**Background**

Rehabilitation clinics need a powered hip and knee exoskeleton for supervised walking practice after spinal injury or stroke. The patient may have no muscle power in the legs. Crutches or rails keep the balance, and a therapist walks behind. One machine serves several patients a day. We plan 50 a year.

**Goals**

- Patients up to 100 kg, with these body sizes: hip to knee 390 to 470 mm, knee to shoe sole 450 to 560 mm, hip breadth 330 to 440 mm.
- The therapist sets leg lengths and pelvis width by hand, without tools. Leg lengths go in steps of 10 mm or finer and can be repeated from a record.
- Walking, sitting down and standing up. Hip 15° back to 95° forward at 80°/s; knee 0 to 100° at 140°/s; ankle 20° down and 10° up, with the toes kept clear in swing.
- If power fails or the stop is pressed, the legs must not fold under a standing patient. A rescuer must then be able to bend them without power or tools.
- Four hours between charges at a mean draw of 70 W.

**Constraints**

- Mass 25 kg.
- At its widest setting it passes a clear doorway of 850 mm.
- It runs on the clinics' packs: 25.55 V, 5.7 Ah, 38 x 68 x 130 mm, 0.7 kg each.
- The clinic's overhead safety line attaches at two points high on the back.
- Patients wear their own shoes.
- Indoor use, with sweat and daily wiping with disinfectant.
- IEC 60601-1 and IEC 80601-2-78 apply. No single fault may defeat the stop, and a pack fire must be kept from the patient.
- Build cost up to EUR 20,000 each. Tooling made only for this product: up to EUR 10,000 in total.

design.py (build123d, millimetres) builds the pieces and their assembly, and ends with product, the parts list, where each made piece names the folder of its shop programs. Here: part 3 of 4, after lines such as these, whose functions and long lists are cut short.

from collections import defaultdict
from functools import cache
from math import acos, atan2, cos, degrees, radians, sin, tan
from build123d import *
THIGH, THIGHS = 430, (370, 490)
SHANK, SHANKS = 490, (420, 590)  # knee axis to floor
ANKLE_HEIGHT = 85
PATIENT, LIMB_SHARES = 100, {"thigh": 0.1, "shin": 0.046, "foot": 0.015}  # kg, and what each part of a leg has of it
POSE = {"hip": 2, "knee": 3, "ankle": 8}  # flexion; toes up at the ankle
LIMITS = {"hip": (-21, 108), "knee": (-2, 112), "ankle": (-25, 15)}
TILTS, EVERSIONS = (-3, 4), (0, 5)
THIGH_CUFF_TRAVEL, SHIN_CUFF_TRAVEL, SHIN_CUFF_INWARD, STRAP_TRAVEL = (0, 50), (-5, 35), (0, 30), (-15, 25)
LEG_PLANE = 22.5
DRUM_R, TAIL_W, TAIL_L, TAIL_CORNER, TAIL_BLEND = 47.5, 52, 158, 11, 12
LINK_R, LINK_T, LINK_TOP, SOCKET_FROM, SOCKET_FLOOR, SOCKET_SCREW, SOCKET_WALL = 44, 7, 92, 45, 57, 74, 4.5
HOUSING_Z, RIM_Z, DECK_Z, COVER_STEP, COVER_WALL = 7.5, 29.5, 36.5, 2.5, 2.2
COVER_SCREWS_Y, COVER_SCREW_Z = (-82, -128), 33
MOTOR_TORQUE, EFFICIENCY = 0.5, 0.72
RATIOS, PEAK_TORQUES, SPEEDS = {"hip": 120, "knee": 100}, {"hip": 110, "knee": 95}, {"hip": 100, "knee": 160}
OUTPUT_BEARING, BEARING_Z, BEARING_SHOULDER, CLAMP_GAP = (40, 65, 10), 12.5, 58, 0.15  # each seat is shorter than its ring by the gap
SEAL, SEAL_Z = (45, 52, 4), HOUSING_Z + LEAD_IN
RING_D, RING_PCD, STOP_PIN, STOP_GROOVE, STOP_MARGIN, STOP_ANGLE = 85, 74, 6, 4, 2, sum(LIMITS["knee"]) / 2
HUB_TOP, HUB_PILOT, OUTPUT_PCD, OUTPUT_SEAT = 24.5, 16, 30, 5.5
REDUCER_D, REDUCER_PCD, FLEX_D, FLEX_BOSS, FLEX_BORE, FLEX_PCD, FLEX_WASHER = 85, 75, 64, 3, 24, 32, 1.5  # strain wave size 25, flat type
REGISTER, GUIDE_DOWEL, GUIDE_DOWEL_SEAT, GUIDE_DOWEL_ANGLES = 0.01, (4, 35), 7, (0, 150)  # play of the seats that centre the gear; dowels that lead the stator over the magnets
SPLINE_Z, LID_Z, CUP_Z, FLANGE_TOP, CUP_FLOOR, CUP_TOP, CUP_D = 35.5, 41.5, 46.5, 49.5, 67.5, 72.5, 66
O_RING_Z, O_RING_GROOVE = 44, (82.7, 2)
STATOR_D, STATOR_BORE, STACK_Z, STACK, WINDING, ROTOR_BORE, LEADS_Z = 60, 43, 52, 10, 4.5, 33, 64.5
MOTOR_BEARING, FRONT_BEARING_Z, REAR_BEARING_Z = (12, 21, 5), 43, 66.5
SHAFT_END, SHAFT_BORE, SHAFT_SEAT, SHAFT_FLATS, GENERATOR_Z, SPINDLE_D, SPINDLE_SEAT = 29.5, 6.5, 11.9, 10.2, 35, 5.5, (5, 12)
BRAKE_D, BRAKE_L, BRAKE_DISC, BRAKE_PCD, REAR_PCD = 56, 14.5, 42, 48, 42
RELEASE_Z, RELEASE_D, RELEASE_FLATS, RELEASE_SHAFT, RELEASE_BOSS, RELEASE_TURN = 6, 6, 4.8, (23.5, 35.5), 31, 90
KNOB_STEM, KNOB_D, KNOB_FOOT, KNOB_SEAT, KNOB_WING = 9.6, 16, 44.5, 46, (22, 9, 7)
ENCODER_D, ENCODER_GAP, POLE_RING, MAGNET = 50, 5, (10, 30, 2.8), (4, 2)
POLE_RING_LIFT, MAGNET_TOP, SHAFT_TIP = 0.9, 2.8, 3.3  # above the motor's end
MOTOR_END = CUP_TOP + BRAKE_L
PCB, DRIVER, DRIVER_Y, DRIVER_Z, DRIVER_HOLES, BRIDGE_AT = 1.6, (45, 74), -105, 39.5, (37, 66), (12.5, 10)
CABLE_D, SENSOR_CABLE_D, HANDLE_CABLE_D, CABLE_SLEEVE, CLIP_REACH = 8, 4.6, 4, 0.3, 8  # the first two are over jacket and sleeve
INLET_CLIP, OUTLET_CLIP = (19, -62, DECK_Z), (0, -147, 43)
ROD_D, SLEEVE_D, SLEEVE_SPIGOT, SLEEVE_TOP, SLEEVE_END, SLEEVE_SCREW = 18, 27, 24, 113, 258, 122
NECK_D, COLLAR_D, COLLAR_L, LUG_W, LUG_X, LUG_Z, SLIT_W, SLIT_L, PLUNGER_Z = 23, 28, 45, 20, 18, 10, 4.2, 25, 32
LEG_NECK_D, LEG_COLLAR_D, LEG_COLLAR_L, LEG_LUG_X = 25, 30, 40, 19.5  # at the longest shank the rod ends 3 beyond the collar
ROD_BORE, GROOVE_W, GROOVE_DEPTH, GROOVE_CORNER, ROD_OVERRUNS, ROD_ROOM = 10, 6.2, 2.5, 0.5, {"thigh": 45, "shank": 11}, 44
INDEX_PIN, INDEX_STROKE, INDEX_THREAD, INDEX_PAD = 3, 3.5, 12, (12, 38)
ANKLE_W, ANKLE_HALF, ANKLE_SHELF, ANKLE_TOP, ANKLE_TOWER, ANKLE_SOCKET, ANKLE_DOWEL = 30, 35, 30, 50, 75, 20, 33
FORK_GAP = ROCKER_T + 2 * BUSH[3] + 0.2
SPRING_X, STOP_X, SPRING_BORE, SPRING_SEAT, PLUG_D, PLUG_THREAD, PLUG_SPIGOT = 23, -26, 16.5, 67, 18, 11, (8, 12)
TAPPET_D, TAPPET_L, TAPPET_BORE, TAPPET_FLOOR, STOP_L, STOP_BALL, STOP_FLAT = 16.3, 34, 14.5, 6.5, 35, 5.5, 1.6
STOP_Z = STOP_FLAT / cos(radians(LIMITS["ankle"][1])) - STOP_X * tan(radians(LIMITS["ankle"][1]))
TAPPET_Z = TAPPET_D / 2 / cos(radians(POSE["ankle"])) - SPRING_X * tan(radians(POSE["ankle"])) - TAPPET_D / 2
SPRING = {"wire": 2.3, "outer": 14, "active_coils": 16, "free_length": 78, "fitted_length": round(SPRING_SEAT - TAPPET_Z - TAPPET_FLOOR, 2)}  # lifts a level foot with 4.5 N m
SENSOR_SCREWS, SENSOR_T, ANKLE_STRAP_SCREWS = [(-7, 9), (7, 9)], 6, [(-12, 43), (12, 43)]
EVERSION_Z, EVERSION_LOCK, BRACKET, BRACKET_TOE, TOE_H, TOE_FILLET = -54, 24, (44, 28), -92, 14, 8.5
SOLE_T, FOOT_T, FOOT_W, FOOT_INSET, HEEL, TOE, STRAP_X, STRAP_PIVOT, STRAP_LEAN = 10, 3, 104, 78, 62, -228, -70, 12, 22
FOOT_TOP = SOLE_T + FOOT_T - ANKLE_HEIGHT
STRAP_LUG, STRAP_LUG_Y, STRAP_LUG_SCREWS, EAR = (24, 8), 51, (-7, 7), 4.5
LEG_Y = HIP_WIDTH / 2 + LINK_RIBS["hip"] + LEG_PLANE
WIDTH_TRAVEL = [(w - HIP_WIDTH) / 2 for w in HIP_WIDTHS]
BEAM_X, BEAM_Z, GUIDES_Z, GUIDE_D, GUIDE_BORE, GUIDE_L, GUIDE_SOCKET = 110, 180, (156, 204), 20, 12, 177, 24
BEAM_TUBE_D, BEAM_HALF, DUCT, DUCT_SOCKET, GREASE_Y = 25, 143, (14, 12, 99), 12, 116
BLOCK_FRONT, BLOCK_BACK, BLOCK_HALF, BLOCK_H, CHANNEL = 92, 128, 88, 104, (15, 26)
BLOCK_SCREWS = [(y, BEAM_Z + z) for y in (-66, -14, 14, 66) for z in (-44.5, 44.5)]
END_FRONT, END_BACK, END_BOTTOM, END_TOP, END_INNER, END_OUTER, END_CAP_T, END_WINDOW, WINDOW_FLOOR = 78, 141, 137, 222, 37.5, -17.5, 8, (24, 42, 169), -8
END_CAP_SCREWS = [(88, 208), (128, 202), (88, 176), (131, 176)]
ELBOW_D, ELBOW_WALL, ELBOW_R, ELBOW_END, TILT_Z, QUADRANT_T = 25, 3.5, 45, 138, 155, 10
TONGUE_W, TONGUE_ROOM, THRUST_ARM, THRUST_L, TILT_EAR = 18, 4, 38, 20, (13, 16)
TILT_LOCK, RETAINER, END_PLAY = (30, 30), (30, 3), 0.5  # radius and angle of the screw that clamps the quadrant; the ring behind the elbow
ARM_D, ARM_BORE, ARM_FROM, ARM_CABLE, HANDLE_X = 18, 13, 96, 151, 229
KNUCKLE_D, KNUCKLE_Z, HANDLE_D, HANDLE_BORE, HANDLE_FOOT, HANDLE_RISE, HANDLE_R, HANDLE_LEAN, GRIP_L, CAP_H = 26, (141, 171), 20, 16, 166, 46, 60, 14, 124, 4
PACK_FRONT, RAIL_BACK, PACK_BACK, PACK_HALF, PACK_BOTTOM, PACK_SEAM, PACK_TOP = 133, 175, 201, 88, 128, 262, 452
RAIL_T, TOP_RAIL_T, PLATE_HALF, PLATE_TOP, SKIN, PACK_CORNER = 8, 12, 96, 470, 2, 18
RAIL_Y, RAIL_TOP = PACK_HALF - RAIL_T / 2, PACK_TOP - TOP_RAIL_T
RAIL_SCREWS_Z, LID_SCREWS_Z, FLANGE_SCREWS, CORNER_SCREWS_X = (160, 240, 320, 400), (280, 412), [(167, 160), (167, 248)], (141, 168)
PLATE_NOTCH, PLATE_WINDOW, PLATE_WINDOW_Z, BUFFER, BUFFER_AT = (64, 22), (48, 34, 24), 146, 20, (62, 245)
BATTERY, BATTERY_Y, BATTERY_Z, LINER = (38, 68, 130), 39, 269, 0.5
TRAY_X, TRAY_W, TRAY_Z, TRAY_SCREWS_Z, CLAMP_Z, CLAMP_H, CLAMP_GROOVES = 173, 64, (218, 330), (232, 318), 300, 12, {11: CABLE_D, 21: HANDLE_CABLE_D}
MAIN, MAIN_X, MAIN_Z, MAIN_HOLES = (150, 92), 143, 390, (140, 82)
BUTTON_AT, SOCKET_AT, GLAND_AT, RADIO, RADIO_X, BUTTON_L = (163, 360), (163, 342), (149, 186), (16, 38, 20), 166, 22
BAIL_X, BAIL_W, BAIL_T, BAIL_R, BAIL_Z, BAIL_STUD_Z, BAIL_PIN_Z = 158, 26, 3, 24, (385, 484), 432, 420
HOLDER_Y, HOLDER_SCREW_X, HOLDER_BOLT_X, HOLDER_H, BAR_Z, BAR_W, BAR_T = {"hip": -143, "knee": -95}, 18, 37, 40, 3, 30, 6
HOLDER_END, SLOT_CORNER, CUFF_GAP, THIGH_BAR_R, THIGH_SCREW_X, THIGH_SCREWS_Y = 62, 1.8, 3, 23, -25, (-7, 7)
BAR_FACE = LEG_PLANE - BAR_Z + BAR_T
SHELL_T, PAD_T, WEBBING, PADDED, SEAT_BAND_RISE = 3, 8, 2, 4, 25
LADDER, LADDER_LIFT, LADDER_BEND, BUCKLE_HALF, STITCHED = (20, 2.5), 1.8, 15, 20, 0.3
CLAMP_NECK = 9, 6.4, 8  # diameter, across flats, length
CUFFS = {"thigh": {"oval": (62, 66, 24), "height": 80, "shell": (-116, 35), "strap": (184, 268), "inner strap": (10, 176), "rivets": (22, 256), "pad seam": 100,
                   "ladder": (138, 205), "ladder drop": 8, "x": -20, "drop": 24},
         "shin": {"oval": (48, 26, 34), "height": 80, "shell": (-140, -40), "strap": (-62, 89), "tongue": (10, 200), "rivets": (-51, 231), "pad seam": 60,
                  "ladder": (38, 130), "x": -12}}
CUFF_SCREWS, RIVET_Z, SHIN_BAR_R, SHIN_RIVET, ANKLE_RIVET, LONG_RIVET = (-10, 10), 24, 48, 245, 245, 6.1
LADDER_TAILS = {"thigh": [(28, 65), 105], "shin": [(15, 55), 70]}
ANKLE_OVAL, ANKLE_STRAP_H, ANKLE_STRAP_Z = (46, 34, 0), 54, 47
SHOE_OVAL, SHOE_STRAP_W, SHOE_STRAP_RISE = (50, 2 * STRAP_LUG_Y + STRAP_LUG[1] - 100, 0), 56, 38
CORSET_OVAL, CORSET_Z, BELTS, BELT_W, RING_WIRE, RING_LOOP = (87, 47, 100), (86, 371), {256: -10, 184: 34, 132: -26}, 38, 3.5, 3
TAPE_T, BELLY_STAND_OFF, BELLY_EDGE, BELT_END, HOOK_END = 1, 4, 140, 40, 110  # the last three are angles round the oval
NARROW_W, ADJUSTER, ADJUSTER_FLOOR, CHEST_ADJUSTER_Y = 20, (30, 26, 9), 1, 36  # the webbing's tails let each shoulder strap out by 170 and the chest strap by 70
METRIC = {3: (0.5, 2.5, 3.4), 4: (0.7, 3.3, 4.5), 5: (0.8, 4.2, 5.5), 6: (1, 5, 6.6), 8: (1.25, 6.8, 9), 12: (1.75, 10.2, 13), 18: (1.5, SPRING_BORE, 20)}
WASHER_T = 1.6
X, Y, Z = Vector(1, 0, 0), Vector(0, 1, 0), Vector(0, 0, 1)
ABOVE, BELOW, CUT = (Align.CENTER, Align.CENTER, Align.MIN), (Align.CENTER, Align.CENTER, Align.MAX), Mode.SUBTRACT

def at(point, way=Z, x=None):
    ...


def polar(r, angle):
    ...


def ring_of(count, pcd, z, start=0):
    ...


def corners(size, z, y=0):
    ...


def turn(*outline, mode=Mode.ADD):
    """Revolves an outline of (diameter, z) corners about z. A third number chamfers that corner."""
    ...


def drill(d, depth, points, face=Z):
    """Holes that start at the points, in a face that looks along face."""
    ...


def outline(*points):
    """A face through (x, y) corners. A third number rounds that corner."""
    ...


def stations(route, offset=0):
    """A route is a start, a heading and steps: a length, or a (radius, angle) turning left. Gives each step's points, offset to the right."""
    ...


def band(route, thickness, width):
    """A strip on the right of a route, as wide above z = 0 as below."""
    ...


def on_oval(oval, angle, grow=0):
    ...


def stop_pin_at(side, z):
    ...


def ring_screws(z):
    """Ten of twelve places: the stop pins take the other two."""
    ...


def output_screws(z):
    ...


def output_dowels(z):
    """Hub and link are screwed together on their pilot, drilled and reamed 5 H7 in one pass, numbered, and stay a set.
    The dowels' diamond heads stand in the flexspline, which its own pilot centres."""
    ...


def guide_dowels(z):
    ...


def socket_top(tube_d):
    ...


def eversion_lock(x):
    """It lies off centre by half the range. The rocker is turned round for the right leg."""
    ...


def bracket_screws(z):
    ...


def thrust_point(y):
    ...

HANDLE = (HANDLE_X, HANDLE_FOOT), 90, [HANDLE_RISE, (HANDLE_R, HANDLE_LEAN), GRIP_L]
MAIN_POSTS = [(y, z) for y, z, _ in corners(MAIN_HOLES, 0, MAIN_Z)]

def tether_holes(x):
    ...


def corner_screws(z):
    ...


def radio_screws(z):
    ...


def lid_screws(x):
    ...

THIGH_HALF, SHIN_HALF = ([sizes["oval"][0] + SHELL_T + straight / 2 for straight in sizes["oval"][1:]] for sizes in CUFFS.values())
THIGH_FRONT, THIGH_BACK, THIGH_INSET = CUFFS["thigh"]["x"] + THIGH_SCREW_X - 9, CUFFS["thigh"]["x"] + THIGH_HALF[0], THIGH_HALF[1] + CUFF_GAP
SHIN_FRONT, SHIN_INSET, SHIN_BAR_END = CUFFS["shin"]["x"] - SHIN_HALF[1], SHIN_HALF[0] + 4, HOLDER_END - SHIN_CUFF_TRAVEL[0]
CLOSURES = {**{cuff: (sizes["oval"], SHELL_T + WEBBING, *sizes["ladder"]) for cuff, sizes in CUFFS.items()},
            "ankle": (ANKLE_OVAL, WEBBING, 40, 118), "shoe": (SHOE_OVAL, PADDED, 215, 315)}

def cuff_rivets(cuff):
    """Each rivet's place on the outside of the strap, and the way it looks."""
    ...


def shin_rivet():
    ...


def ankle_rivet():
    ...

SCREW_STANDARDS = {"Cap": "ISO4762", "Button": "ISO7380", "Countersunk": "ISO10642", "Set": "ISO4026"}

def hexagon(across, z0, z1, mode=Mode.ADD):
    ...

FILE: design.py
def make_push_button(bezel, cap, high):
    with BuildPart() as button:
        turn((0, -BUTTON_L), (10, -BUTTON_L), (10, -12), (12, -12), (12, 0), (bezel, 0), (bezel, 1.5, 0.5), (cap, 1.5), (cap, high, 0.4), (0, high))
    return button.part


def make_charge_socket():
    with BuildPart() as socket:
        turn((0, -13), (6.5, -13), (6.5, -8), (8, -8), (8, 0), (10, 0), (10, 2), (5.6, 2), (5.6, -7), (0, -7))
    return socket.part

def make_cable_gland():
    with BuildPart() as gland:
        turn((HANDLE_CABLE_D, -8), (8, -8), (8, 0), (10, 0), (10, 13, 2), (HANDLE_CABLE_D, 13))
        hexagon(11, 0, 3)
        drill(HANDLE_CABLE_D, 3, [(0, 0, 3)])
    return gland.part


def make_grommet():
    with BuildPart() as grommet:
        turn((HANDLE_CABLE_D, -4.5), (8, -4.5), (8, -3.5), (7, -3.5), (7, 0), (10, 0), (7, 4), (HANDLE_CABLE_D, 4))
    return grommet.part


def make_grip():
    ribs = [(d, -GRIP_L + 18 + 22 * k + rise) for k in range(4) for d, rise in ((26.5, 0), (29, 11))]
    with BuildPart() as grip:
        turn((HANDLE_D, -GRIP_L), (35, -GRIP_L, 1), (35, -GRIP_L + 5, 1), (27, -GRIP_L + 7), *ribs, (27, -14), (28, 0), (HANDLE_D, 0))
    return grip.part


def make_buckle():
    with BuildPart() as buckle:
        extrude(Plane.XZ * outline((-BUCKLE_HALF, 0), (BUCKLE_HALF, 0), (26, 7, 1.5), (6, 15, 10), (-14, 12, 6), (-BUCKLE_HALF, 5)), 13, both=True)
        with Locations((-6, 0, 10)):
            Box(10, 18, 10, align=ABOVE, mode=CUT)
        with Locations((0, 0, 1.5)):  # way for the ladder strap
            Box(60, LADDER[0] + 1, LADDER[1] + 1, align=ABOVE, mode=CUT)
    return buckle.part


def make_ladder(strap):
    """It lies on one end of a strap, spans the opening on a tangent and runs through the buckle."""
    oval, depth, start, buckle = CLOSURES[strap]
    radius = oval[0] + depth - STITCHED
    bend_centre = on_oval(oval, buckle, depth - STITCHED + LADDER_LIFT - LADDER_BEND) + Vector(polar(BUCKLE_HALF + 1, buckle - 90))
    span = bend_centre - on_oval(oval, start, -oval[0])
    slant = acos((radius - LADDER_BEND) / span.length)
    leaves = degrees(atan2(span.Y, span.X) - slant) % 360
    steps = [(radius, leaves - start), span.length * sin(slant), (LADDER_BEND, buckle - leaves), 2 * BUCKLE_HALF + 8, *LADDER_TAILS.get(strap, ())]
    with BuildPart() as ladder:
        band((tuple(on_oval(oval, start, depth - STITCHED))[:2], start + 90, steps), LADDER[1], LADDER[0])  # its teeth, which the buckle's pawl holds, are left off
    return ladder.part


def make_strap_adjuster():  # drawn shut and as one piece
    length, width, high = ADJUSTER
    with BuildPart() as buckle:
        with BuildSketch():  # flange for the stitches
            RectangleRounded(length + 10, width, 4)
        extrude(amount=ADJUSTER_FLOOR)
        extrude(Plane.XZ * outline((-length / 2, 0), (length / 2, 0), (length / 2, high - 3, 2), (-length / 2, high, 4)), width / 2, both=True)
        with Locations((0, 0, ADJUSTER_FLOOR)):  # the cam grips the webbing here
            Box(length, NARROW_W + 1, WEBBING - 0.2, align=ABOVE, mode=CUT)
        with Locations([(6, side * NARROW_W / 2, ADJUSTER_FLOOR) for side in (-1, 1)]):  # gaps beside the cam's lever
            Box(length, 1, high, align=ABOVE, mode=CUT)
    return buckle.part


def make_tape(route):
    with BuildPart() as tape:
        band(route, TAPE_T, BELT_W)
    return tape.part


def make_d_ring():
    with BuildPart() as ring:
        loop = outline((0, -19, 4), (34, -19, 18.9), (34, 19, 18.9), (0, 19, 4)).outer_wire()
        sweep(Face(Wire.make_circle(RING_WIRE / 2, Plane(loop @ 0, z_dir=loop % 0))), loop)
    return ring.part


def make_tether_loop():
    with BuildPart() as ring:
        Torus(11, 2)
    return ring.part


# ---------------------------------------------------------------- Pieces

def thread(d, start, end, male=False, pitch=None):
    return {"male": male, "d": d, "pitch": pitch or METRIC[d][0], "from": list(start), "to": list(end)}


def made(material, finish, *names, **more):
    return {name: {"folder": name.lower().replace(" ", "_"), "material": material, "finish": finish, **more} for name in names}


def bought(what, material, finish, grams, *threads):
    return {"bought": what, "material": material, "finish": finish, "grams": grams, **({"threads": list(threads)} if threads else {})}


ANODISED, GLOSS, CLOTH, BRIGHT = "black anodised", "#0b0b0d gloss paint", "#1b1b1d fabric", "stainless steel"
REDUCER_PARTS = {"circular spline": ("cast iron", "grey steel", 108), "flexspline": ("alloy steel", "bright steel", 36), "wave generator": ("bearing steel", "bright steel", 96)}
SPRING_PINS = {"Handle pin": 24, "Shank pin": 30, "Slide pin": 12}
MOTOR = "frameless torque motor 60 x 10, bore 33, 0.5 N m, 1.4 N m peak, 24 V winding, 8 A, 2900 rpm"
ROLLERS = "crossed roller bearing 40 x 65 x 10, split outer ring, 10.6 kN"
BRAKE = "spring-applied brake 1.32 N m, 24 V 7 W, 56 x 14.5, with latching quarter-turn hand release"
INDEX = "spring index plunger M6, hardened pin 3, stroke 3.5, with knob"
# Cap screws are class 12.9, button and countersunk screws 10.9. Fixed screws, nuts and plungers go in with medium threadlocker;
# the spring plugs, the thrust screws and the lock screws of tilt and eversion, which the therapist turns, have a nylon patch.
FASTENERS = ["Cap screw M3x20", "Cap screw M3x16", "Cap screw M4x12", "Cap screw M5x16", "Cap screw M5x40", "Cap screw M6x25", "Cap screw M8x25",
             "Button screw M3x6", "Button screw M3x8", "Button screw M3x12", "Button screw M3x16", "Button screw M4x8", "Button screw M5x8",
             "Button screw M5x10", "Button screw M5x12", "Button screw M5x16", "Button screw M6x10", "Button screw M6x35", "Button screw M6x40", "Countersunk screw M3x16",
             "Countersunk screw M4x12", "Countersunk screw M5x14", "Set screw M3x3"]
PIECES = {
    **made("aluminium 7075-T6", ANODISED, "Drive housing", "Bearing ring", "Left hip link", "Right hip link", "Knee link", "Leg sleeve", "Clamp collar",
           "Foot bracket", "Strap lug", "Left end housing", "Right end housing", "Upper beam tube", "Lower beam tube", "Cuff holder", "Thigh shell", "Leg collar"),
    **made("aluminium 7075-T6", ANODISED, "Ankle block", threads=[thread(PLUG_D, (SPRING_X, 0, ANKLE_TOWER), (SPRING_X, 0, ANKLE_TOWER - PLUG_THREAD))]),
    **made("aluminium 7075-T6", "aluminium", "Width scale"),
    **made("aluminium 6061-T6", ANODISED, "Pelvis block", "Cable duct", "Button cap", "Back plate", "Top rail", "Bottom rail", "Strap slide", "Band clamp"),
    **made("aluminium 6061-T6", ANODISED, "Left rail", threads=[thread(6, (BAIL_X, -PACK_HALF, BAIL_STUD_Z), (BAIL_X, RAIL_T - PACK_HALF, BAIL_STUD_Z))]),
    **made("aluminium 6061-T6", ANODISED, "Right rail", threads=[thread(6, (BAIL_X, PACK_HALF, BAIL_STUD_Z), (BAIL_X, PACK_HALF - RAIL_T, BAIL_STUD_Z))]),
    **made("aluminium 6061-T6", "aluminium", "Reducer lid", "Motor cup"),
    **made("aluminium 5052-H32", ANODISED, "Central plate", "Cable tray", "Shin shell", "Corset plate"),
    **made("alloy steel 42CrMo4", "steel", "Output hub", "Rotor shaft"),
    **made("alloy steel 42CrMo4", "blackened steel", "Thigh bar", "Shin bar"),
    **made("stainless steel 420", BRIGHT, "Thigh rod", "Shank rod", "Upper guide", "Lower guide", "Ankle rocker"),
    **made("stainless steel A286", BRIGHT, "Ankle pin"),  # not magnetic: it carries the sensor's magnet
    **made("spring steel", "steel", "Flexspline washer"),
    **made("stainless steel 303", BRIGHT, "Spring plug", threads=[thread(PLUG_D, (0, 0, 0), (0, 0, ANKLE_TOWER - SPRING_SEAT), True)]),
    **made("alloy steel 42CrMo4", "zinc steel", "Clamp bolt", threads=[thread(6, (0, 0, CLAMP_NECK[2] + 2), (0, 0, 25), True)]),
    **made("structural steel S355", "#161618 paint", "Hip elbow", "Tilt quadrant", "Elbow retainer", "Handle arm", "Handle knuckle", "Handle tube"),
    **made("spring steel", "#161618 paint", "Foot plate"),
    **made("brass C360", "brass", "Encoder spindle"),
    **made("phosphor bronze", "bronze", "Ankle tappet"),
    **made("spring steel", "blackened steel", "Ankle spring"),
    **made("PA12", GLOSS, "Left hip cover", "Right hip cover", "Left knee cover", "Right knee cover", "Backpack cover"),
    **made("PA12", "#1c1c1e paint", "Left end cap", "Right end cap"),
    **made("PA12", "black plastic", "Cable clamp", "Release knob"),
    **made("FR4", "green plastic", "Main board", "Driver board", "Encoder board"),
    **made("silicone", "grey rubber", "Thermal pad"),
    **made("rubber", "black rubber", "Sole"),
    **made("PET", "black plastic", "Battery liner"),
    **made("foam", "dark grey foam", "Battery cradle", "Battery pad", "Back pad"),
    **made("fabric", CLOTH, "Corset", "Belly pad", "Lumbar liner", "Back pad cover", "Shoulder strap", "Thigh pad", "Shin pad", "Shin tongue", "Ankle pad", "Shoe strap"),  # padded spacer fabric
    **made("fabric", "#101011 fabric", "Corset belt", "Ring tab", "Shoulder webbing", "Chest strap", "Seat band", "Thigh strap", "Shin strap", "Ankle strap", "Thigh inner strap"),  # webbing
    **{f"{joint.title()} {part}": bought(f"strain wave reducer, flat cup component set 25, {ratio} to 1, 47 N m, 110 N m peak", *facts)
       for joint, ratio in RATIOS.items() for part, facts in REDUCER_PARTS.items()},
    "Motor stator": bought(MOTOR, "laminated silicon steel, copper", "copper", 138),
    "Motor rotor": bought(MOTOR, "steel ring with neodymium magnets", "nickel", 54),
    "Output bearing outer ring": bought(ROLLERS, "bearing steel", "ground steel", 93),
    "Output bearing inner ring": bought(ROLLERS, "bearing steel", "ground steel", 67),
    "Motor bearing outer ring": {"bought": "BEARING 6801"},
    "Motor bearing inner ring": {"bought": "BEARING 6801"},
    "Brake body": bought(BRAKE, "mild steel S235", "zinc steel", 170, *[thread(3, p, (*p[:2], BRAKE_L - 7)) for p in ring_of(3, REAR_PCD, BRAKE_L, 90)]),
    "Brake disc": bought(BRAKE, "steel hub with linings", "black linings", 14),
    "Brake cam": bought(BRAKE, "hardened steel", "steel", 2, thread(3, (0, 0, RELEASE_SHAFT[1]), (0, 0, RELEASE_SHAFT[1] - 7))),
    "Lip seal": bought("shaft seal 45 x 52 x 4, NBR", "rubber NBR", "black rubber", 5),
    "O-ring": {"bought": "ORING 82x1.5", "material": "rubber NBR"},
    "Pole ring": bought("axial nonius encoder magnet for iC-MU, 32 and 31 pole pairs, 1.28 mm master poles, on a steel hub, 10 x 30 x 2.8", "ferrite on steel", "dark grey plastic", 10),
    "Angle magnet": {"bought": "MAGNET 4x2"},  # magnetised across its diameter
    "Encoder spacer": bought("spacer sleeve 3.2 x 5 x 5, brass", "brass", "brass", 0.5),
    "Rotor nut": {"bought": "ISO4035 M10x0.75"},
    "Lock nut": {"bought": "ISO4032 M8"},
    "Strap nut": {"bought": "ISO4032 M5", "finish": "blackened steel"},
    "Knurled nut": {"bought": "DIN466 M6", "finish": "blackened steel"},
    "Washer M6": {"bought": "ISO7089 M6"},
    "Washer M8": {"bought": "ISO7089 M8"},
    "Strap washer": bought("large or penny washer ISO7093 M5, 15 x 1, zinc steel", "mild steel", "zinc steel", 1.2),
    "Clinch nut": {"bought": "CLINCH M3"},
    "Stop pin": bought("hardened dowel pin 6 m6 x 16, steel, ISO 8734", "hardened steel, 60 HRC", "ground steel", 3.55),
    "Output dowel": bought("hardened dowel pin 5 m6 x 22 with diamond locating head 4.96 x 3, steel", "hardened steel, 60 HRC", "ground steel", 3.25),
    "Guide dowel": {"bought": "ISO2338 4x35"},
    "Eversion pin": {"bought": "ISO2338 6x40"},
    **{name: bought(f"slotted spring pin ISO 8752 6 x {length}, heavy duty, 26.04 kN", "spring steel", "oiled spring steel", round(0.13 * length, 1)) for name, length in SPRING_PINS.items()},
    "Slide stud": {"bought": "ROD M6x25"},
    "Cuff stud": {"bought": "STUD M6x20"},
    "Cuff guide stud": {"bought": "STUD M6x8"},
    "Rivet": {"bought": "RIVET 4x5"},
    "Long rivet": {"bought": "RIVET 4x6", "finish": "nickel"},
    "Short rivet": {"bought": "RIVET 4x2", "finish": "nickel"},
    "Cuff spacer": bought("spacer sleeve 5.3 x 12 x 3, aluminium", "aluminium", "aluminium", 0.7),
    "Cam lever": bought("eccentric cam clamping lever 44, M6 female, 4 kN", "zinc", "black paint", 30, thread(6, (0, 0, 0), (0, 0, 16))),
    "Ball plunger": bought("ball plunger M6 x 15, socket, steel, 7 to 14 N", "mild steel", "blackened steel", 2.7, thread(6, (0, 0, -15), (0, 0, 0), True)),
    "Index plunger": bought(INDEX, "mild steel", "blackened steel", 3, thread(6, (0, 0, -INDEX_THREAD), (0, 0, 0), True)),
    "Index pin": bought(INDEX, "hardened steel", "black plastic", 2),
    "Ankle stop": bought("ball point set screw M8 x 35, hardened, with a swivelling flat ball, 9 kN", "hardened steel", "blackened steel", 11, thread(8, (0, 0, 0.3), (0, 0, STOP_L - STOP_FLAT), True)),
    "Thrust screw": bought("ball point set screw M8 x 20, hardened, with a swivelling flat ball, 9 kN, nylon patch", "hardened steel", "blackened steel", 6,
                           thread(8, (0, 0, STOP_FLAT + 0.3), (0, 0, THRUST_L), True)),
    "Battery buffer": bought("rubber buffer 20 x 30, M6 female, drawn squeezed", "rubber", "black rubber", 15, thread(6, (0, 0, 0), (0, 0, 8))),
    "Ankle bush": bought("flanged composite bush 10 x 12 x 7, flange 18", "steel-backed PTFE", "bronze", 3),
    "Ankle sensor": bought("magnetic angle sensor, potted, 3.3 V, analogue output, with lead", "PBT", "black plastic", 5),
    "Leg cable clip": bought(f"nylon P-clip {CABLE_D} mm, 8 wide, M3, black", "PA6", "black plastic", 0.5),
    "Sensor cable clip": bought(f"nylon P-clip {SENSOR_CABLE_D} mm, 8 wide, M3, black", "PA6", "black plastic", 0.4),
    "Battery": bought("lithium-ion battery pack 7S2P 18650, 25.55 V, 5.7 Ah, with protection board and thermistor", "cells in PVC sleeve", "#1766b8 plastic", 700),
    "Radio module": bought("Bluetooth radio module with aerial, 3.3 V, UART", "ABS", "black plastic", 14, *[thread(3, p, (*p[:2], RAIL_TOP - 6)) for p in radio_screws(RAIL_TOP)]),
    "Stop button": bought("emergency stop switch 12 mm, red 22 mm head, latching, 2 NC, 30 V 1 A", "PA6", "#c0281e plastic", 9, thread(12, (0, 0, 0), (0, 0, -12), True, 1)),
    "Control button": bought("sealed thumb switch 12 mm, momentary, 30 V 1 A", "stainless steel", "black plastic", 8, thread(12, (0, 0, 0), (0, 0, -12), True, 1)),
    "Power button": bought("sealed power switch 12 mm, latching, 36 V 2 A, with ring lamp", "stainless steel", "dark grey paint", 8, thread(12, (0, 0, 0), (0, 0, -12), True, 1)),
    "Charge socket": {"bought": "JACK 5.5x2.1"},
    "Cable gland": bought("cable gland M8 x 1, long thread, 3 to 5 mm, nylon", "PA6", "black plastic", 2, thread(8, (0, 0, 0), (0, 0, -8), True, 1)),
    "Grommet": bought("strain relief grommet, hole 7, cable 4", "rubber", "black rubber", 0.4),
    "Board standoff": bought("hexagon standoff M3 x 10, male and female, brass", "brass", "nickel", 2, thread(3, (0, 0, 0), (0, 0, -5), True), thread(3, (0, 0, 10), (0, 0, 2))),
    "Tray standoff": bought("hexagon standoff M4 x 40, male and female, brass", "brass", "nickel", 14, thread(4, (0, 0, 0), (0, 0, -5), True), thread(4, (0, 0, 40), (0, 0, 32))),
    "Grip": bought("handle grip for 20 mm tube, 124 long, flanged", "rubber", "black rubber", 45),
    "Buckle": bought("ratchet buckle for 20 mm strap, sew-on", "PA6", "black plastic", 16),
    **{f"{strap.title()} ladder": bought(f"toothed ladder strap 20 x 2.5, sew-on, {strap} length", "TPU", "black plastic", 14 if strap in LADDER_TAILS else 7) for strap in CLOSURES},
    "Strap adjuster": bought("cam buckle clip for 20 mm webbing, sew-on", "acetal (POM)", "black plastic", 6),
    "Hook tape": bought("hook tape 38 wide, sew-on, cut to 165", "nylon fabric", "#101011 fabric", 2),
    "Loop tape": bought("loop tape 38 wide, sew-on, cut to 320", "nylon fabric", "#101011 fabric", 4),
    "D-ring": bought("welded D-ring 35 x 3.5, nickel plated", "mild steel", "chrome", 9),
    "Tether loop": bought("soft shackle, 4 mm braided cord, 10 kN", "polyester cord", "black cord", 2),
    **{name: {"bought": f"{SCREW_STANDARDS[name.split()[0]]} {name.split()[2]}"} for name in FASTENERS},
}


# ---------------------------------------------------------------- Assembly

SIDES = {"left": -1, "right": 1}
places, bodies, joins, joints, stops, drives, couples, followers, springs, slings, harnesses, tools = defaultdict(list), defaultdict(list), *([] for _ in range(10))


class Bench:
    """Fits copies to one body, measured in one frame, and keeps the order in which they go on."""

    def __init__(self, body, frame, steps=None):
        self.body, self.frame, self.steps = body, frame, [] if steps is None else steps

    def on(self, frame=Location(), body=None):
        return Bench(body or self.body, self.frame * frame, self.steps)

    def aside(self, frame=Location(), body=None):
        return Bench(body or self.body, self.frame * frame)

    def point(self, *p):
        return [round(v, 3) for v in (self.frame * Location(Vector(*p))).position]

    def way(self, v):
        return [round(c, 6) for c in (self.frame * Location(Vector(v).normalized())).position - self.frame.position]

    def copy(self, piece, spot, join=()):
        places[piece].append(self.frame * spot)
        name = f"{piece}-{len(places[piece])}"
        bodies[self.body].append(name)
        joins.extend([name, other, join[0]] for other in join[1:])
        return name

    def step(self, names, way=Z, travel=80, **how):
        self.steps.append({"put": names, **(how or {"from": self.way(way), "travel": travel})})

    def put(self, piece, spot=Location(), way=Z, travel=80, join=(), **how):
        name = self.copy(piece, spot, join)
        self.step([name], way, travel, **how)
        return name

    def screw(self, piece, points, way=Z, travel=45, join=()):
        names = [self.copy(piece, at(p, way), join) for p in points]
        self.step(names, way, travel)
        return names[-1]

    def take(self, name, other, way=Z, travel=80, **how):
        self.steps.append({"group": name, "steps": other.steps})
        self.step([f"@{name}"], way, travel, **how)

    def carry(self, copy, limb, point=(0, 0, 0)):
        tools.append({"on": copy, "at": self.point(point), "payload_kg": round(PATIENT * LIMB_SHARES[limb], 1)})

    def joint(self, name, kind, moves, point, axis, limits=None, between=None, **more):
        joints.append({"name": name, "type": kind, "on": self.body, "moves": moves.body, "at": self.point(point), "axis": self.way(axis), **({"range": list(limits)} if limits else {}), **more})
        stops.extend({"joint": name, "at": end, "between": list(pair)} for end, pair in zip(limits or (), between or ()))


def from_pose(limits, value):
    return [end - value for end in limits]


def seated(hand):
    """A leg is set, and its ankle swings freely, with the foot off the floor."""
    return {f"{hand} hip": 70, f"{hand} knee": 70}


def fit_bearing(name, fixed, turning, z, way, housing, shaft):
    rings = [fixed.copy(f"{name} outer ring", Pos(Z=z), housing), turning.copy(f"{name} inner ring", Pos(Z=z), shaft)]
    fixed.step(rings, way)
    return rings


def fit_motor(drive, name, joint):
    """The rotor goes in with the lid. The guide dowels then lead the cup and its stator over the magnets."""
    rotor = drive.aside(body=f"{name} rotor")
    shaft = rotor.put("Rotor shaft")
    magnets = rotor.put("Motor rotor", Pos(Z=STACK_Z - 2), join=("glue", shaft))
    fit_bearing("Motor bearing", rotor.on(body=drive.body), rotor, REAR_BEARING_Z, Z, (), ("press", shaft))
    shield = drive.aside()
    lid, turning = shield.put("Reducer lid"), shield.on(body=rotor.body)
    shield.put("O-ring", Pos(Z=O_RING_Z), -Z)
    fit_bearing("Motor bearing", shield, turning, FRONT_BEARING_Z, Z, ("press", lid), ("press", shaft))  # with retaining compound: it locates the rotor
    shield.take(f"{name} rotor", rotor)
    generator = turning.put(f"{joint.title()} wave generator", way=-Z)
    turning.screw("Rotor nut", [(0, 0, GENERATOR_Z)], -Z)
    drive.take(f"{name} lid", shield)
    motor = drive.aside()
    cup = motor.put("Motor cup")
    stator = motor.put("Motor stator", way=-Z, join=("glue", cup))
    drive.take(f"{name} motor", motor)
    drive.screw("Cap screw M3x20", ring_of(12, REDUCER_PCD, FLANGE_TOP, 15))
    drive.joint(f"{name} rotor", "hinge", rotor, (0, 0, STACK_Z), Z)
    return stator, magnets, shaft, generator


def brake_release(drive, name):
    return drive.on(at((0, 0, CUP_TOP + RELEASE_Z), Y, X), f"{name} brake release")


def fit_drive(limb, above, hand, joint):
    """The housing goes on the limb below the joint, the output link on the one above."""
    side, name, end = SIDES[hand], f"{hand} {joint}", MOTOR_END
    inlet = side if joint == "hip" else -side
    outward = at((0, -side * LEG_PLANE, 0), Y * side, X * -side)
    drive, output = limb.on(outward), Bench(above.body, above.frame * outward, limb.steps)
    rotor = drive.on(body=f"{name} rotor")
    housing = drive.put("Drive housing")
    _, inner = fit_bearing("Output bearing", drive, output, BEARING_Z, -Z, (), ())
    drive.put("Stop pin", Pos(stop_pin_at(-inlet, LINK_T - STOP_GROOVE + 0.5)), -Z, join=("press", housing))
    ring = drive.put("Bearing ring", way=-Z)  # clamps the outer ring
    drive.screw("Countersunk screw M4x12", ring_screws(HOUSING_Z), -Z)
    drive.put("Lip seal", Pos(Z=SEAL_Z), -Z, join=("press", ring))
    hub = output.put("Output hub", join=("press", inner))
    output.screw("Output dowel", output_dowels(HUB_TOP + FLEX_BOSS - 0.1), -Z, join=("press", hub))
    link = output.put(f"{hand.title()} hip link" if joint == "hip" else "Knee link", way=-Z)  # clamps the inner ring
    output.screw("Cap screw M5x16", output_screws(OUTPUT_SEAT), -Z)
    flexspline = output.put(f"{joint.title()} flexspline")
    output.put("Flexspline washer", Pos(Z=HUB_TOP + FLEX_BOSS))
    output.screw("Cap screw M4x12", ring_of(8, FLEX_PCD, HUB_TOP + FLEX_BOSS + FLEX_WASHER, 22.5))
    spindle = output.put("Encoder spindle", join=("press", hub))
    output.put("Angle magnet", Pos(Z=end + MAGNET_TOP - MAGNET[1]), join=("glue", spindle))
    drive.screw("Guide dowel", guide_dowels(SPLINE_Z - GUIDE_DOWEL_SEAT), join=("press", housing))
    drive.put(f"{joint.title()} circular spline")
    stator, magnets, shaft, generator = fit_motor(drive, name, joint)
    brake = drive.copy("Brake body", Pos(Z=CUP_TOP))
    release = brake_release(drive, name)
    cam = release.copy("Brake cam", Location())
    drive.step([brake, rotor.copy("Brake disc", Pos(Z=CUP_TOP), ("glue", shaft)), cam])
    drive.joint(release.body, "hinge", release, (0, RELEASE_BOSS, CUP_TOP + RELEASE_Z), Y, (0, RELEASE_TURN), [(cam, brake)] * 2, holds_by=[cam, brake])
    drive.screw("Button screw M3x16", ring_of(3, BRAKE_PCD, end - 3))
    rotor.put("Pole ring", Pos(Z=end + POLE_RING_LIFT), join=("glue", shaft))
    drive.screw("Encoder spacer", ring_of(3, REAR_PCD, end, 90))
    encoder = drive.put("Encoder board", at((0, 0, end + ENCODER_GAP + PCB), -Z, -X))
    drive.screw("Button screw M3x12", ring_of(3, REAR_PCD, end + ENCODER_GAP + PCB, 90))
    drive.put("Thermal pad", Pos(BRIDGE_AT[0], DRIVER_Y + BRIDGE_AT[1], DECK_Z), join=("glue", housing))
    driver = drive.put("Driver board", Pos(0, DRIVER_Y, DRIVER_Z))
    drive.screw("Button screw M3x6", corners(DRIVER_HOLES, DRIVER_Z + PCB, DRIVER_Y))
    seats = [Vector(inlet * INLET_CLIP[0], *INLET_CLIP[1:]), Vector(OUTLET_CLIP)]
    clips = [drive.put("Leg cable clip", at(seats[0], Z, Y)), drive.put("Leg cable clip" if joint == "hip" else "Sensor cable clip", at(seats[1], Z, X * -inlet))]
    last = drive.screw("Button screw M3x6", [p + Z * 2 for p in seats])
    output.joint(name, "hinge", drive, (0, 0, LEG_PLANE), Z * inlet, from_pose(LIMITS[joint], POSE[joint]))  # the controller's range; the stop pin meets 2 degrees beyond
    couples.append({"follows": f"{name} rotor", "drive": name, "ratio": RATIOS[joint] * inlet, "between": [generator, flexspline], "unit": True})
    # The driver's current limit sets the peak. 2900 rpm would give 145 degrees a second at the hip and 174 at the knee.
    drives.append({"joint": name, "by": [stator, magnets], "rated": round(MOTOR_TORQUE * RATIOS[joint] * EFFICIENCY), "peak": PEAK_TORQUES[joint], "speed": SPEEDS[joint], "brake": True})
    return {"name": name, "joint": joint, "bench": drive, "inlet": inlet, "housing": housing, "link": link, "stator": stator, "brake": brake,
            "encoder": encoder, "driver": driver, "clips": clips, "last": last}


def close_collar(bench, lug_x, lever_side, handle):
    bench.screw("Button screw M6x35", [(lug_x, -lever_side * LUG_W / 2, LUG_Z)], Y * -lever_side)
    bench.put("Cam lever", at((lug_x, lever_side * LUG_W / 2, LUG_Z), Y * lever_side, handle), Y * lever_side, 20)


def fit_telescope(limb, drive, hand, link, setting, settings, foot):
    """The thigh's lug points forward, the shank's backward. The index pin, on the outer side, holds the length; the lever, on the inner, takes out the play."""
    lug, out = -1 if link == "thigh" else 1, Y * SIDES[hand]
    mouth = limb.on(at((0, 0, -SLEEVE_END), Z, X * lug))
    sleeve = mouth.put("Leg sleeve", way=-Z, join=("glue", drive["housing"]))
    for s in (-1, 1):
        limb.screw("Button screw M5x16", [(s * TAIL_W / 2, 0, -SLEEVE_SCREW)], X * s)
    mouth.put("Leg collar", way=-Z, join=("glue", sleeve))
    lower, knob = limb.on(body=f"{hand} {link} rod"), limb.on(body=f"{hand} {link} index pin")
    rod = lower.put(f"{link.title()} rod", at((0, 0, foot - setting), Z, out), -Z, 190)
    pad = out * INDEX_PAD[1] / 2 + Z * (PLUNGER_Z - SLEEVE_END)
    plunger, pin = limb.copy("Index plunger", at(pad, out)), knob.copy("Index pin", at(pad, out))
    limb.step([plunger, pin], out, 25)
    close_collar(mouth, LEG_LUG_X, -SIDES[hand] * lug, -X)
    limb.joint(knob.body, "slide", knob, pad, out, (0, INDEX_STROKE), [(pin, plunger)] * 2)  # the plunger's own spring keeps it in
    limb.joint(f"{hand} {link} length", "slide", lower, (0, 0, -SLEEVE_END), -Z, from_pose(settings, setting), [(rod, plunger)] * 2, holds_by=[sleeve, rod],
               after={**seated(hand), knob.body: INDEX_STROKE})
    return rod


def fit_cuff_holder(limb, hand, joint):
    side = SIDES[hand]
    holder = limb.on(at((0, -side * LEG_PLANE, HOLDER_Y[joint]), Y * side, X))
    name = holder.put("Cuff holder", way=-Z, travel=20)
    holder.screw("Countersunk screw M5x14", [(s * HOLDER_SCREW_X, 0, BAR_Z) for s in (-1, 1)], -Z)
    return holder, name


def clamp_cuff_bar(holder, name, title, slide, bar, travel):
    bolt = holder.put("Clamp bolt", Pos(HOLDER_BOLT_X, 0, BAR_Z - BAR_T), -Z, 30)
    holder.put("Cam lever", at((HOLDER_BOLT_X, 0, HOUSING_Z), Z, Y * (1 if holder.way(Y)[2] < 0 else -1)))
    holder.joint(title, "slide", slide, (0, 0, 0), X, travel, [(bar, bolt)] * 2, holds_by=[name, bar])


def build_cuff(bench, cuff, *halves):
    """halves: each strap's piece and place; the first takes the ladder strap, the second the buckle."""
    shell = bench.put(f"{cuff.title()} shell")
    straps = [bench.put(*half) for half in halves]
    for point, way in cuff_rivets(cuff):
        bench.put("Rivet", at(point - way * 0.15, way), way, 15)
    return shell, straps


def close_strap(bench, name, ladder_end, buckle_end):
    oval, depth, _, angle = CLOSURES[name]
    out = Vector(polar(1, angle))
    bench.put("Buckle", at(on_oval(oval, angle, depth - STITCHED), out, Z.cross(out)), out, 10, ("sew", buckle_end))
    bench.put(f"{name.title()} ladder", join=("sew", ladder_end), in_place="threaded")


def line_cuff(bench, cuff, shell, straps, ladder_z=0):
    bench.put(f"{cuff.title()} pad", travel=90, join=("glue", shell))  # on self-adhesive hook tape, so that it comes out for washing
    close_strap(bench.on(Pos(Z=ladder_z)), cuff, *straps)
    bench.carry(shell, cuff)


def bolt_strap(bench, screw, point, way):
    """A wide washer squeezes a padded strap by its own thickness."""
    bench.screw("Strap washer", [point + way * (PADDED - 1)], way, 10)
    bench.screw(screw, [point + way * PADDED], way, 15)


def bar_frame(side, joint):
    return at((0, -side * BAR_FACE, HOLDER_Y[joint]), Z * -side, X)


def fit_thigh_cuff(thigh, hand):
    side, sizes = SIDES[hand], CUFFS["thigh"]
    holder, name = fit_cuff_holder(thigh, hand, "hip")
    slide = thigh.on(bar_frame(side, "hip"), f"{hand} thigh cuff")
    bar = slide.put("Thigh bar", way=Y, travel=20)
    clamp_cuff_bar(holder, name, f"{hand} thigh cuff", slide, bar, THIGH_CUFF_TRAVEL)
    cuff = slide.aside(Pos(sizes["x"], THIGH_INSET, side * sizes["drop"]))
    shell, straps = build_cuff(cuff, "thigh", ["Thigh inner strap"], ["Thigh strap"])
    slide.screw("Cuff spacer", [(sizes["x"] + THIGH_SCREW_X, 0, 0)], Y, 20)
    slide.take(f"{hand} thigh cuff", cuff, Y, 110)
    slide.screw("Button screw M5x10", [(sizes["x"] + THIGH_SCREW_X, CUFF_GAP + SHELL_T, 0)], Y, 20)
    slide.screw("Button screw M5x8", [(THIGH_BACK - SHELL_T, THIGH_INSET + y, 0) for y in THIGH_SCREWS_Y], -X, 20)
    line_cuff(Bench(slide.body, cuff.frame, slide.steps), "thigh", shell, straps, side * sizes["ladder drop"])


def fit_shin_cuff(shank, hand):
    side, sizes = SIDES[hand], CUFFS["shin"]
    holder, name = fit_cuff_holder(shank, hand, "knee")
    slide = shank.on(bar_frame(side, "knee"), f"{hand} shin bar")
    riveted, (point, way) = slide.aside(), shin_rivet()
    bar = riveted.put("Shin bar")
    riveted.put("Long rivet", at(point, way), way, 15)
    slide.take(slide.body, riveted, Y, 20)
    clamp_cuff_bar(holder, name, f"{hand} shin cuff rearward", slide, bar, SHIN_CUFF_TRAVEL)
    cuff = slide.aside(at((sizes["x"], SHIN_INSET, 0), Z, -Y), f"{hand} shin cuff")
    shell, straps = build_cuff(cuff, "shin", ["Shin strap"], ["Shin strap", Rot(Y=180)])
    studs = [cuff.put(piece, at((x, SHELL_T - SHIN_HALF[1], 0), -Y), Y, 25, ("press", shell)) for piece, x in zip(("Cuff stud", "Cuff guide stud"), CUFF_SCREWS)]
    cuff.put("Shin tongue", travel=90, join=("sew", straps[0]))
    line_cuff(cuff, "shin", shell, straps)
    slide.take(f"{hand} shin cuff", cuff, path=[[22 * c for c in slide.way(X)], [150 * c for c in slide.way(Y)]])
    slide.on(body=cuff.body).screw("Knurled nut", [(SHIN_FRONT - BAR_T, SHIN_INSET - CUFF_SCREWS[0], 0)], -X, 20)
    slide.joint(f"{hand} shin cuff inward", "slide", cuff, (SHIN_FRONT, SHIN_INSET, 0), Y, SHIN_CUFF_INWARD, [(studs[1], bar), (studs[0], bar)], holds_by=[bar, shell])

def fit_foot(leg, rod, hand):
    side = SIDES[hand]
    ankle = leg.aside(Pos(Z=ANKLE_HEIGHT - SHANK), f"{hand} shank rod")
    rocker = ankle.on(Rot(Y=POSE["ankle"]), f"{hand} ankle rocker")
    foot = rocker.on(body=f"{hand} foot")
    block = ankle.put("Ankle block")
    for s in (-1, 1):
        ankle.put("Ankle bush", at((0, s * FORK_GAP / 2, 0), Y * -s, Z), join=("press", block), path=[[6.2 * c for c in ankle.way(Y * -s)], [30 * c for c in ankle.way(-Z)]])
    facing = at((0, 0, 0), Z, X * -side)
    arm = rocker.put("Ankle rocker", facing, -Z)
    pin = rocker.put("Ankle pin", at((0, 0, 0), Y * side), Y * side, join=("glue", arm))  # retaining compound
    rocker.put("Angle magnet", at((0, side * (ANKLE_W / 2 - 2.5), 0), Y * side), Y * side, join=("glue", pin))
    lifter = ankle.on(body=f"{hand} ankle tappet")
    tappet = lifter.put("Ankle tappet", Pos(SPRING_X, 0, TAPPET_Z))
    spring = lifter.put("Ankle spring", Pos(SPRING_X, 0, SPRING_SEAT - SPRING["fitted_length"]))
    ankle.screw("Spring plug", [(SPRING_X, 0, SPRING_SEAT)])
    stop = ankle.put("Ankle stop", Pos(STOP_X, 0, STOP_Z), travel=45)
    ankle.screw("Lock nut", [(STOP_X, 0, ANKLE_SHELF)])
    sensor = ankle.put("Ankle sensor", at((0, side * ANKLE_W / 2, 0), Y * side, X * -side), Y * side)
    ankle.screw("Button screw M3x12", [(x, side * (ANKLE_W / 2 + SENSOR_T), z) for x, z in SENSOR_SCREWS], Y * side)
    ankle.joint(f"{hand} ankle", "hinge", rocker, (0, 0, 0), Y, from_pose(LIMITS["ankle"], POSE["ankle"]), [(arm, block), (arm, stop)], holds_by="load", after=seated(hand))
    ankle.joint(f"{hand} ankle tappet", "slide", lifter, (SPRING_X, 0, TAPPET_L), Z, (-3, 15))
    followers.append({"joint": f"{hand} ankle tappet", "between": [tappet, arm], "toward": -1})
    springs.append({"copy": spring, "from": [lifter.body, ankle.point(SPRING_X, 0, TAPPET_Z + TAPPET_FLOOR)], "to": [ankle.body, ankle.point(SPRING_X, 0, SPRING_SEAT)]})

    tread = foot.aside()
    plate = tread.put("Foot plate", at((0, 0, FOOT_TOP - FOOT_T / 2), Z * -side, X))
    pivot = Vector(STRAP_X, -side * FOOT_INSET, FOOT_TOP + STRAP_PIVOT)
    for lug in (pivot - Y * STRAP_LUG_Y, pivot + Y * STRAP_LUG_Y):
        tread.put("Strap lug", at(lug, -Y, X))
        tread.screw("Button screw M4x8", [(lug.X + x, lug.Y, FOOT_TOP - FOOT_T) for x in STRAP_LUG_SCREWS], -Z)
    instep = tread.on(Pos(pivot) * Rot(Y=-STRAP_LEAN) * at((0, 0, SHOE_STRAP_RISE), X * -side, Y * side))
    halves = [instep.put("Shoe strap", Rot(Y=flip), -Y) for flip in (0, 180)]
    for s in (-1, 1):
        bolt_strap(tread, "Button screw M5x10", pivot + Y * s * (STRAP_LUG_Y + STRAP_LUG[1] / 2), Y * s)
    close_strap(instep, "shoe", *halves)
    bracket = tread.put("Foot bracket", way=Y * side)
    tread.screw("Button screw M5x10", bracket_screws(FOOT_TOP - FOOT_T), -Z)
    tread.put("Sole", at((0, 0, SOLE_T / 2 - ANKLE_HEIGHT), Z * -side, X), -Z, join=("glue", plate))
    tread.carry(plate, "foot", pivot - Z * STRAP_PIVOT)
    foot.take(f"{hand} foot plate", tread, -Z)
    foot.put("Eversion pin", at((-20, 0, EVERSION_Z), X), X, join=("press", bracket))
    lock = (facing * Pos(eversion_lock(-side * BRACKET[0] / 2))).position
    rocker.screw("Washer M6", [lock], X)
    screw = rocker.screw("Cap screw M6x25", [lock + X * WASHER_T], X)
    rocker.joint(f"{hand} eversion", "hinge", foot, (0, 0, EVERSION_Z), X * side, EVERSIONS, [(screw, bracket)] * 2, holds_by=[arm, bracket], after=seated(hand))

    leg.take(f"{hand} foot", ankle, -Z)
    ankle = Bench(ankle.body, ankle.frame, leg.steps)
    ankle.put("Shank pin", at((0, side * ANKLE_W / 2, ANKLE_DOWEL), Y * side, X), Y * side, join=("press", block, rod))
    wrap = at((0, -side * (ANKLE_W / 2 + WEBBING + ANKLE_OVAL[0]), ANKLE_STRAP_SCREWS[0][1]), Z * -side, X)
    strap = ankle.put("Ankle strap", wrap, in_place="wound")
    ankle.screw("Button screw M4x8", [(x, -side * (ANKLE_W / 2 + WEBBING), z) for x, z in ANKLE_STRAP_SCREWS], Y * -side, 20)
    point, way = ankle_rivet()
    ankle.on(wrap).put("Short rivet", at(point - way * 0.1, way), way, 8)
    ankle.put("Ankle pad", Pos(Z=ANKLE_STRAP_Z - ANKLE_STRAP_SCREWS[0][1]) * wrap, join=("glue", strap))  # on hook tape
    close_strap(ankle.on(wrap), "ankle", strap, strap)
    return {"bench": ankle, "sensor": sensor, "block": block}


def fit_leg(bracket, elbow, hand):
    thigh = bracket.aside(Rot(Y=POSE["hip"]), f"{hand} thigh")
    hip = fit_drive(thigh, bracket, hand, "hip")
    rod = fit_telescope(thigh, hip, hand, "thigh", THIGH, THIGHS, SOCKET_FLOOR)
    fit_thigh_cuff(thigh, hand)
    above = thigh.on(Pos(Z=-THIGH), f"{hand} thigh rod")
    shank = above.aside(Rot(Y=-POSE["knee"]), f"{hand} shank")
    knee = fit_drive(shank, above, hand, "knee")
    shank_rod = fit_telescope(shank, knee, hand, "shank", SHANK, SHANKS, ANKLE_HEIGHT + ANKLE_SOCKET)
    fit_shin_cuff(shank, hand)
    ankle = fit_foot(shank, shank_rod, hand)
    for bench, limb, drive, tube_d, held in ((above, shank, knee, ROD_D, rod), (bracket, thigh, hip, ELBOW_D, elbow)):
        bench.take(limb.body, limb, -Z)
        joins.append([drive["link"], held, "glue"])  # retaining compound
        out = Y * SIDES[hand]
        head = out * (socket_top(tube_d) - LEG_PLANE) + Z * SOCKET_SCREW
        if drive is hip:
            bench.screw("Washer M6", [head], out)
            bench.screw("Button screw M6x40", [head + out * WASHER_T], out)
        else:
            bench.screw("Button screw M6x35", [head], out)
    return {"hip": hip, "knee": knee, "ankle": ankle, "thigh": Bench(thigh.body, thigh.frame, bracket.steps)}


def fit_handle(bracket, elbow, hand):
    handle = bracket.aside()
    knuckle = handle.put("Handle knuckle", Pos(X=HANDLE_X))
    arm = handle.put("Handle arm", at((0, 0, TILT_Z), X, Z), -X, join=("weld", knuckle))  # TIG
    handle.put("Elbow retainer", at((ELBOW_END, 0, TILT_Z), X, Z), -X, join=("weld", arm))  # on its rear face
    upright = handle.put("Handle tube", join=("weld", knuckle))
    top = handle.on(Pos(Plane.XZ.from_local_coords(list(stations(HANDLE))[-1][-1])) * Rot(Y=-HANDLE_LEAN))
    top.put("Grip", travel=130, join=("glue", upright))
    top.put("Button cap", join=("glue", upright))
    button = top.put("Stop button" if hand == "right" else "Control button", Pos(Z=CAP_H))
    grommet = handle.put("Grommet", Pos(ARM_CABLE, 0, TILT_Z + ARM_D / 2), travel=15, join=("snap", arm))
    bracket.take(f"{hand} handle", handle, X)
    bracket.put("Handle pin", at((BEAM_X, SIDES[hand] * SPRING_PINS["Handle pin"] / 2, TILT_Z), Y * SIDES[hand]), Y * SIDES[hand], join=("press", elbow, arm))
    return {"bench": bracket, "top": top, "button": button, "grommet": grommet}


def fit_side(pelvis, sleeve, hand):
    side = SIDES[hand]
    mouth = pelvis.on(at((BEAM_X, side * BEAM_HALF, GUIDES_Z[0]), Y * -side, -X))
    slide = pelvis.aside(Pos(Y=side * LEG_Y), f"{hand} width slide")
    housing = slide.put(f"{hand.title()} end housing")
    guide, _ = [slide.put(piece, at((BEAM_X, -side * (END_INNER - GUIDE_SOCKET), z), Y * -side, -X), Y * -side, join=("glue", housing))
                for piece, z in zip(("Lower guide", "Upper guide"), GUIDES_Z)]
    slide.screw("Cap screw M5x40", [(BLOCK_BACK, -side * (END_INNER - GUIDE_SOCKET / 2), z) for z in GUIDES_Z], X, 60)
    slide.put("Cable duct", at((BEAM_X, -side * (END_INNER - DUCT_SOCKET), BEAM_Z), Y * -side), Y * -side, join=("glue", housing))
    slide.put(f"{hand.title()} end cap", way=Y * side)
    slide.screw("Button screw M3x12", [(x, -side * (END_OUTER - END_CAP_T + 2), z) for x, z in END_CAP_SCREWS], Y * side)
    pelvis.take(slide.body, slide, Y * side, 130)  # pushed right home while the guides' bond cures, so that they set in line with the tubes
    plunger = mouth.put("Ball plunger", at((GUIDE_D / 2 - GROOVE_DEPTH + 0.3, 0, PLUNGER_Z), -X), X, 25)
    close_collar(mouth, LUG_X, side, Z)
    pelvis.joint(f"{hand} pelvis width", "slide", slide, (BEAM_X, side * BEAM_HALF, GUIDES_Z[0]), Y * side, WIDTH_TRAVEL, [(guide, plunger)] * 2, holds_by=[sleeve, guide])

    slide = Bench(slide.body, slide.frame, pelvis.steps)
    bracket = slide.on(body=f"{hand} hip bracket")
    weldment = bracket.aside()
    elbow = weldment.put("Hip elbow")
    quadrant = weldment.put("Tilt quadrant", at((END_FRONT - QUADRANT_T / 2, 0, TILT_Z), X * -side, Y * -side), X, join=("weld", elbow))  # TIG, on the front face
    bracket.take(f"{hand} elbow", weldment, -X)
    inward, upward = polar(*TILT_LOCK)
    lock = Vector(END_FRONT - QUADRANT_T, -side * inward, TILT_Z + upward)
    slide.screw("Washer M8", [lock], -X)
    screw = slide.screw("Cap screw M8x25", [lock - X * WASHER_T], -X)
    backed_off = {}
    for name, y, mouth, out in (("abduction", TONGUE_W, END_INNER, Y * -side), ("adduction", 0, END_OUTER, Y * side)):
        setter, tip = slide.on(body=f"{hand} {name} screw"), thrust_point(-side * y)
        thrust = setter.screw("Thrust screw", [tip], out, 25)
        backed_off[setter.body] = 360 * TONGUE_ROOM / METRIC[8][0]
        slide.joint(setter.body, "screw", setter, tip, out, (0, round(360 * (abs(mouth - y) + 0.5) / METRIC[8][0])), pitch=METRIC[8][0], comes_out=True)
    slide.joint(f"{hand} hip tilt", "hinge", bracket, (BEAM_X, 0, TILT_Z), X * -side, TILTS, [(quadrant, screw)] * 2, holds_by=[thrust, quadrant], after={**seated(hand), **backed_off})
    return {"handle": fit_handle(bracket, elbow, hand), "elbow": elbow, **fit_leg(bracket, elbow, hand)}


def fit_backpack(pelvis):
    pack = pelvis.aside()
    plate = pack.put("Back plate")
    rails = [pack.put(f"{hand.title()} rail", way=X) for hand in SIDES]
    pack.screw("Countersunk screw M4x12", [(BLOCK_BACK, side * RAIL_Y, z) for side in (-1, 1) for z in RAIL_SCREWS_Z], -X)
    pack.put("Top rail")
    pack.screw("Cap screw M4x12", corner_screws(RAIL_TOP + 4))
    radio = pack.put("Radio module", way=X)
    pack.screw("Countersunk screw M3x16", radio_screws(PACK_TOP))
    pelvis.take("backpack frame", pack, X)
    pelvis.screw("Countersunk screw M5x14", [(PACK_FRONT, y, z) for y, z in BLOCK_SCREWS], X)
    pelvis.put("Bottom rail", way=-Z)
    pelvis.screw("Cap screw M4x12", corner_screws(PACK_BOTTOM + RAIL_T - 4), -Z)
    pelvis.screw("Board standoff", [(PACK_FRONT, y, z) for y, z in MAIN_POSTS], X)
    board = pelvis.put("Main board", at((MAIN_X, 0, MAIN_Z), X, Y), path=[[25 * c for c in pelvis.way(-Z)], [60 * c for c in pelvis.way(X)]])
    pelvis.screw("Button screw M3x6", [(MAIN_X + PCB, y, z) for y, z in MAIN_POSTS], X)
    button = pelvis.screw("Power button", [(BUTTON_AT[0], -PACK_HALF, BUTTON_AT[1])], -Y)
    socket = pelvis.screw("Charge socket", [(SOCKET_AT[0], -PACK_HALF, SOCKET_AT[1])], -Y)
    glands = {hand: pelvis.screw("Cable gland", [(GLAND_AT[0], side * PACK_HALF, GLAND_AT[1])], Y * side) for hand, side in SIDES.items()}
    pelvis.screw("Tray standoff", [(PACK_FRONT, 0, z) for z in TRAY_SCREWS_Z], X)
    pelvis.put("Battery cradle", at((PACK_FRONT, 0, BATTERY_Z), X, Y), X, join=("glue", plate))
    for side in (-1, 1):
        pelvis.put("Battery liner", at((PACK_FRONT, side * BATTERY_Y, BATTERY_Z), X, Y), X, join=("glue", plate))
    packs = {hand: pelvis.put("Battery", Pos(PACK_FRONT + LINER, side * BATTERY_Y, BATTERY_Z), X) for hand, side in SIDES.items()}
    retainer = pelvis.aside()
    tray = retainer.put("Cable tray", at((TRAY_X + SKIN, 0, sum(TRAY_Z) / 2), Z, -Y))
    retainer.screw("Clinch nut", [(TRAY_X, 0, CLAMP_Z)], -X, join=("press", tray))
    retainer.put("Battery pad", at((TRAY_X, 0, sum(TRAY_SCREWS_Z) / 2), X, Y), -X, join=("glue", tray))
    pelvis.take("battery retainer", retainer, X)
    pelvis.screw("Button screw M4x8", [(TRAY_X + SKIN, 0, z) for z in TRAY_SCREWS_Z], X)
    for hole in tether_holes((BLOCK_BACK + PACK_FRONT) / 2):
        pelvis.put("Tether loop", at(Vector(hole) + Z * 12, Y), join=("tie", plate), in_place="tied")
    return {"plate": plate, "rails": rails, "tray": tray, "board": board, "radio": radio, "button": button, "socket": socket, "glands": glands, "packs": packs}


def fit_covers(pelvis, legs):
    lid, seats = pelvis.aside(), [Vector(PACK_BACK, side * BUFFER_AT[0], BUFFER_AT[1]) for side in (-1, 1)]
    lid.put("Central plate", at((PACK_BACK - SKIN, 0, (PACK_BOTTOM + PACK_SEAM) / 2), Z, Y))
    lid.screw("Battery buffer", [p - X * SKIN for p in seats], -X)
    lid.screw("Washer M6", seats, X)
    lid.screw("Button screw M6x10", [p + X * WASHER_T for p in seats], X)
    pelvis.take("central plate", lid, X)
    for side in (-1, 1):
        pelvis.screw("Button screw M4x8", [(x, side * (PACK_HALF + SKIN), z) for x, z in FLANGE_SCREWS], Y * side, 15)
    pelvis.put("Backpack cover", way=X)
    pelvis.screw("Cap screw M3x16", lid_screws(RAIL_BACK + 10), X)
    for hand, leg in legs.items():
        for joint in RATIOS:
            drive = Bench(leg[joint]["bench"].body, leg[joint]["bench"].frame, pelvis.steps)
            drive.put(f"{hand.title()} {joint} cover")
            for side in (-1, 1):
                drive.screw("Button screw M3x8", [(side * TAIL_W / 2, y, COVER_SCREW_Z) for y in COVER_SCREWS_Y], X * side, 12)
            release = brake_release(drive, leg[joint]["name"])
            release.put("Release knob", travel=20)
            release.screw("Button screw M3x16", [(0, 0, KNOB_SEAT)], travel=25)
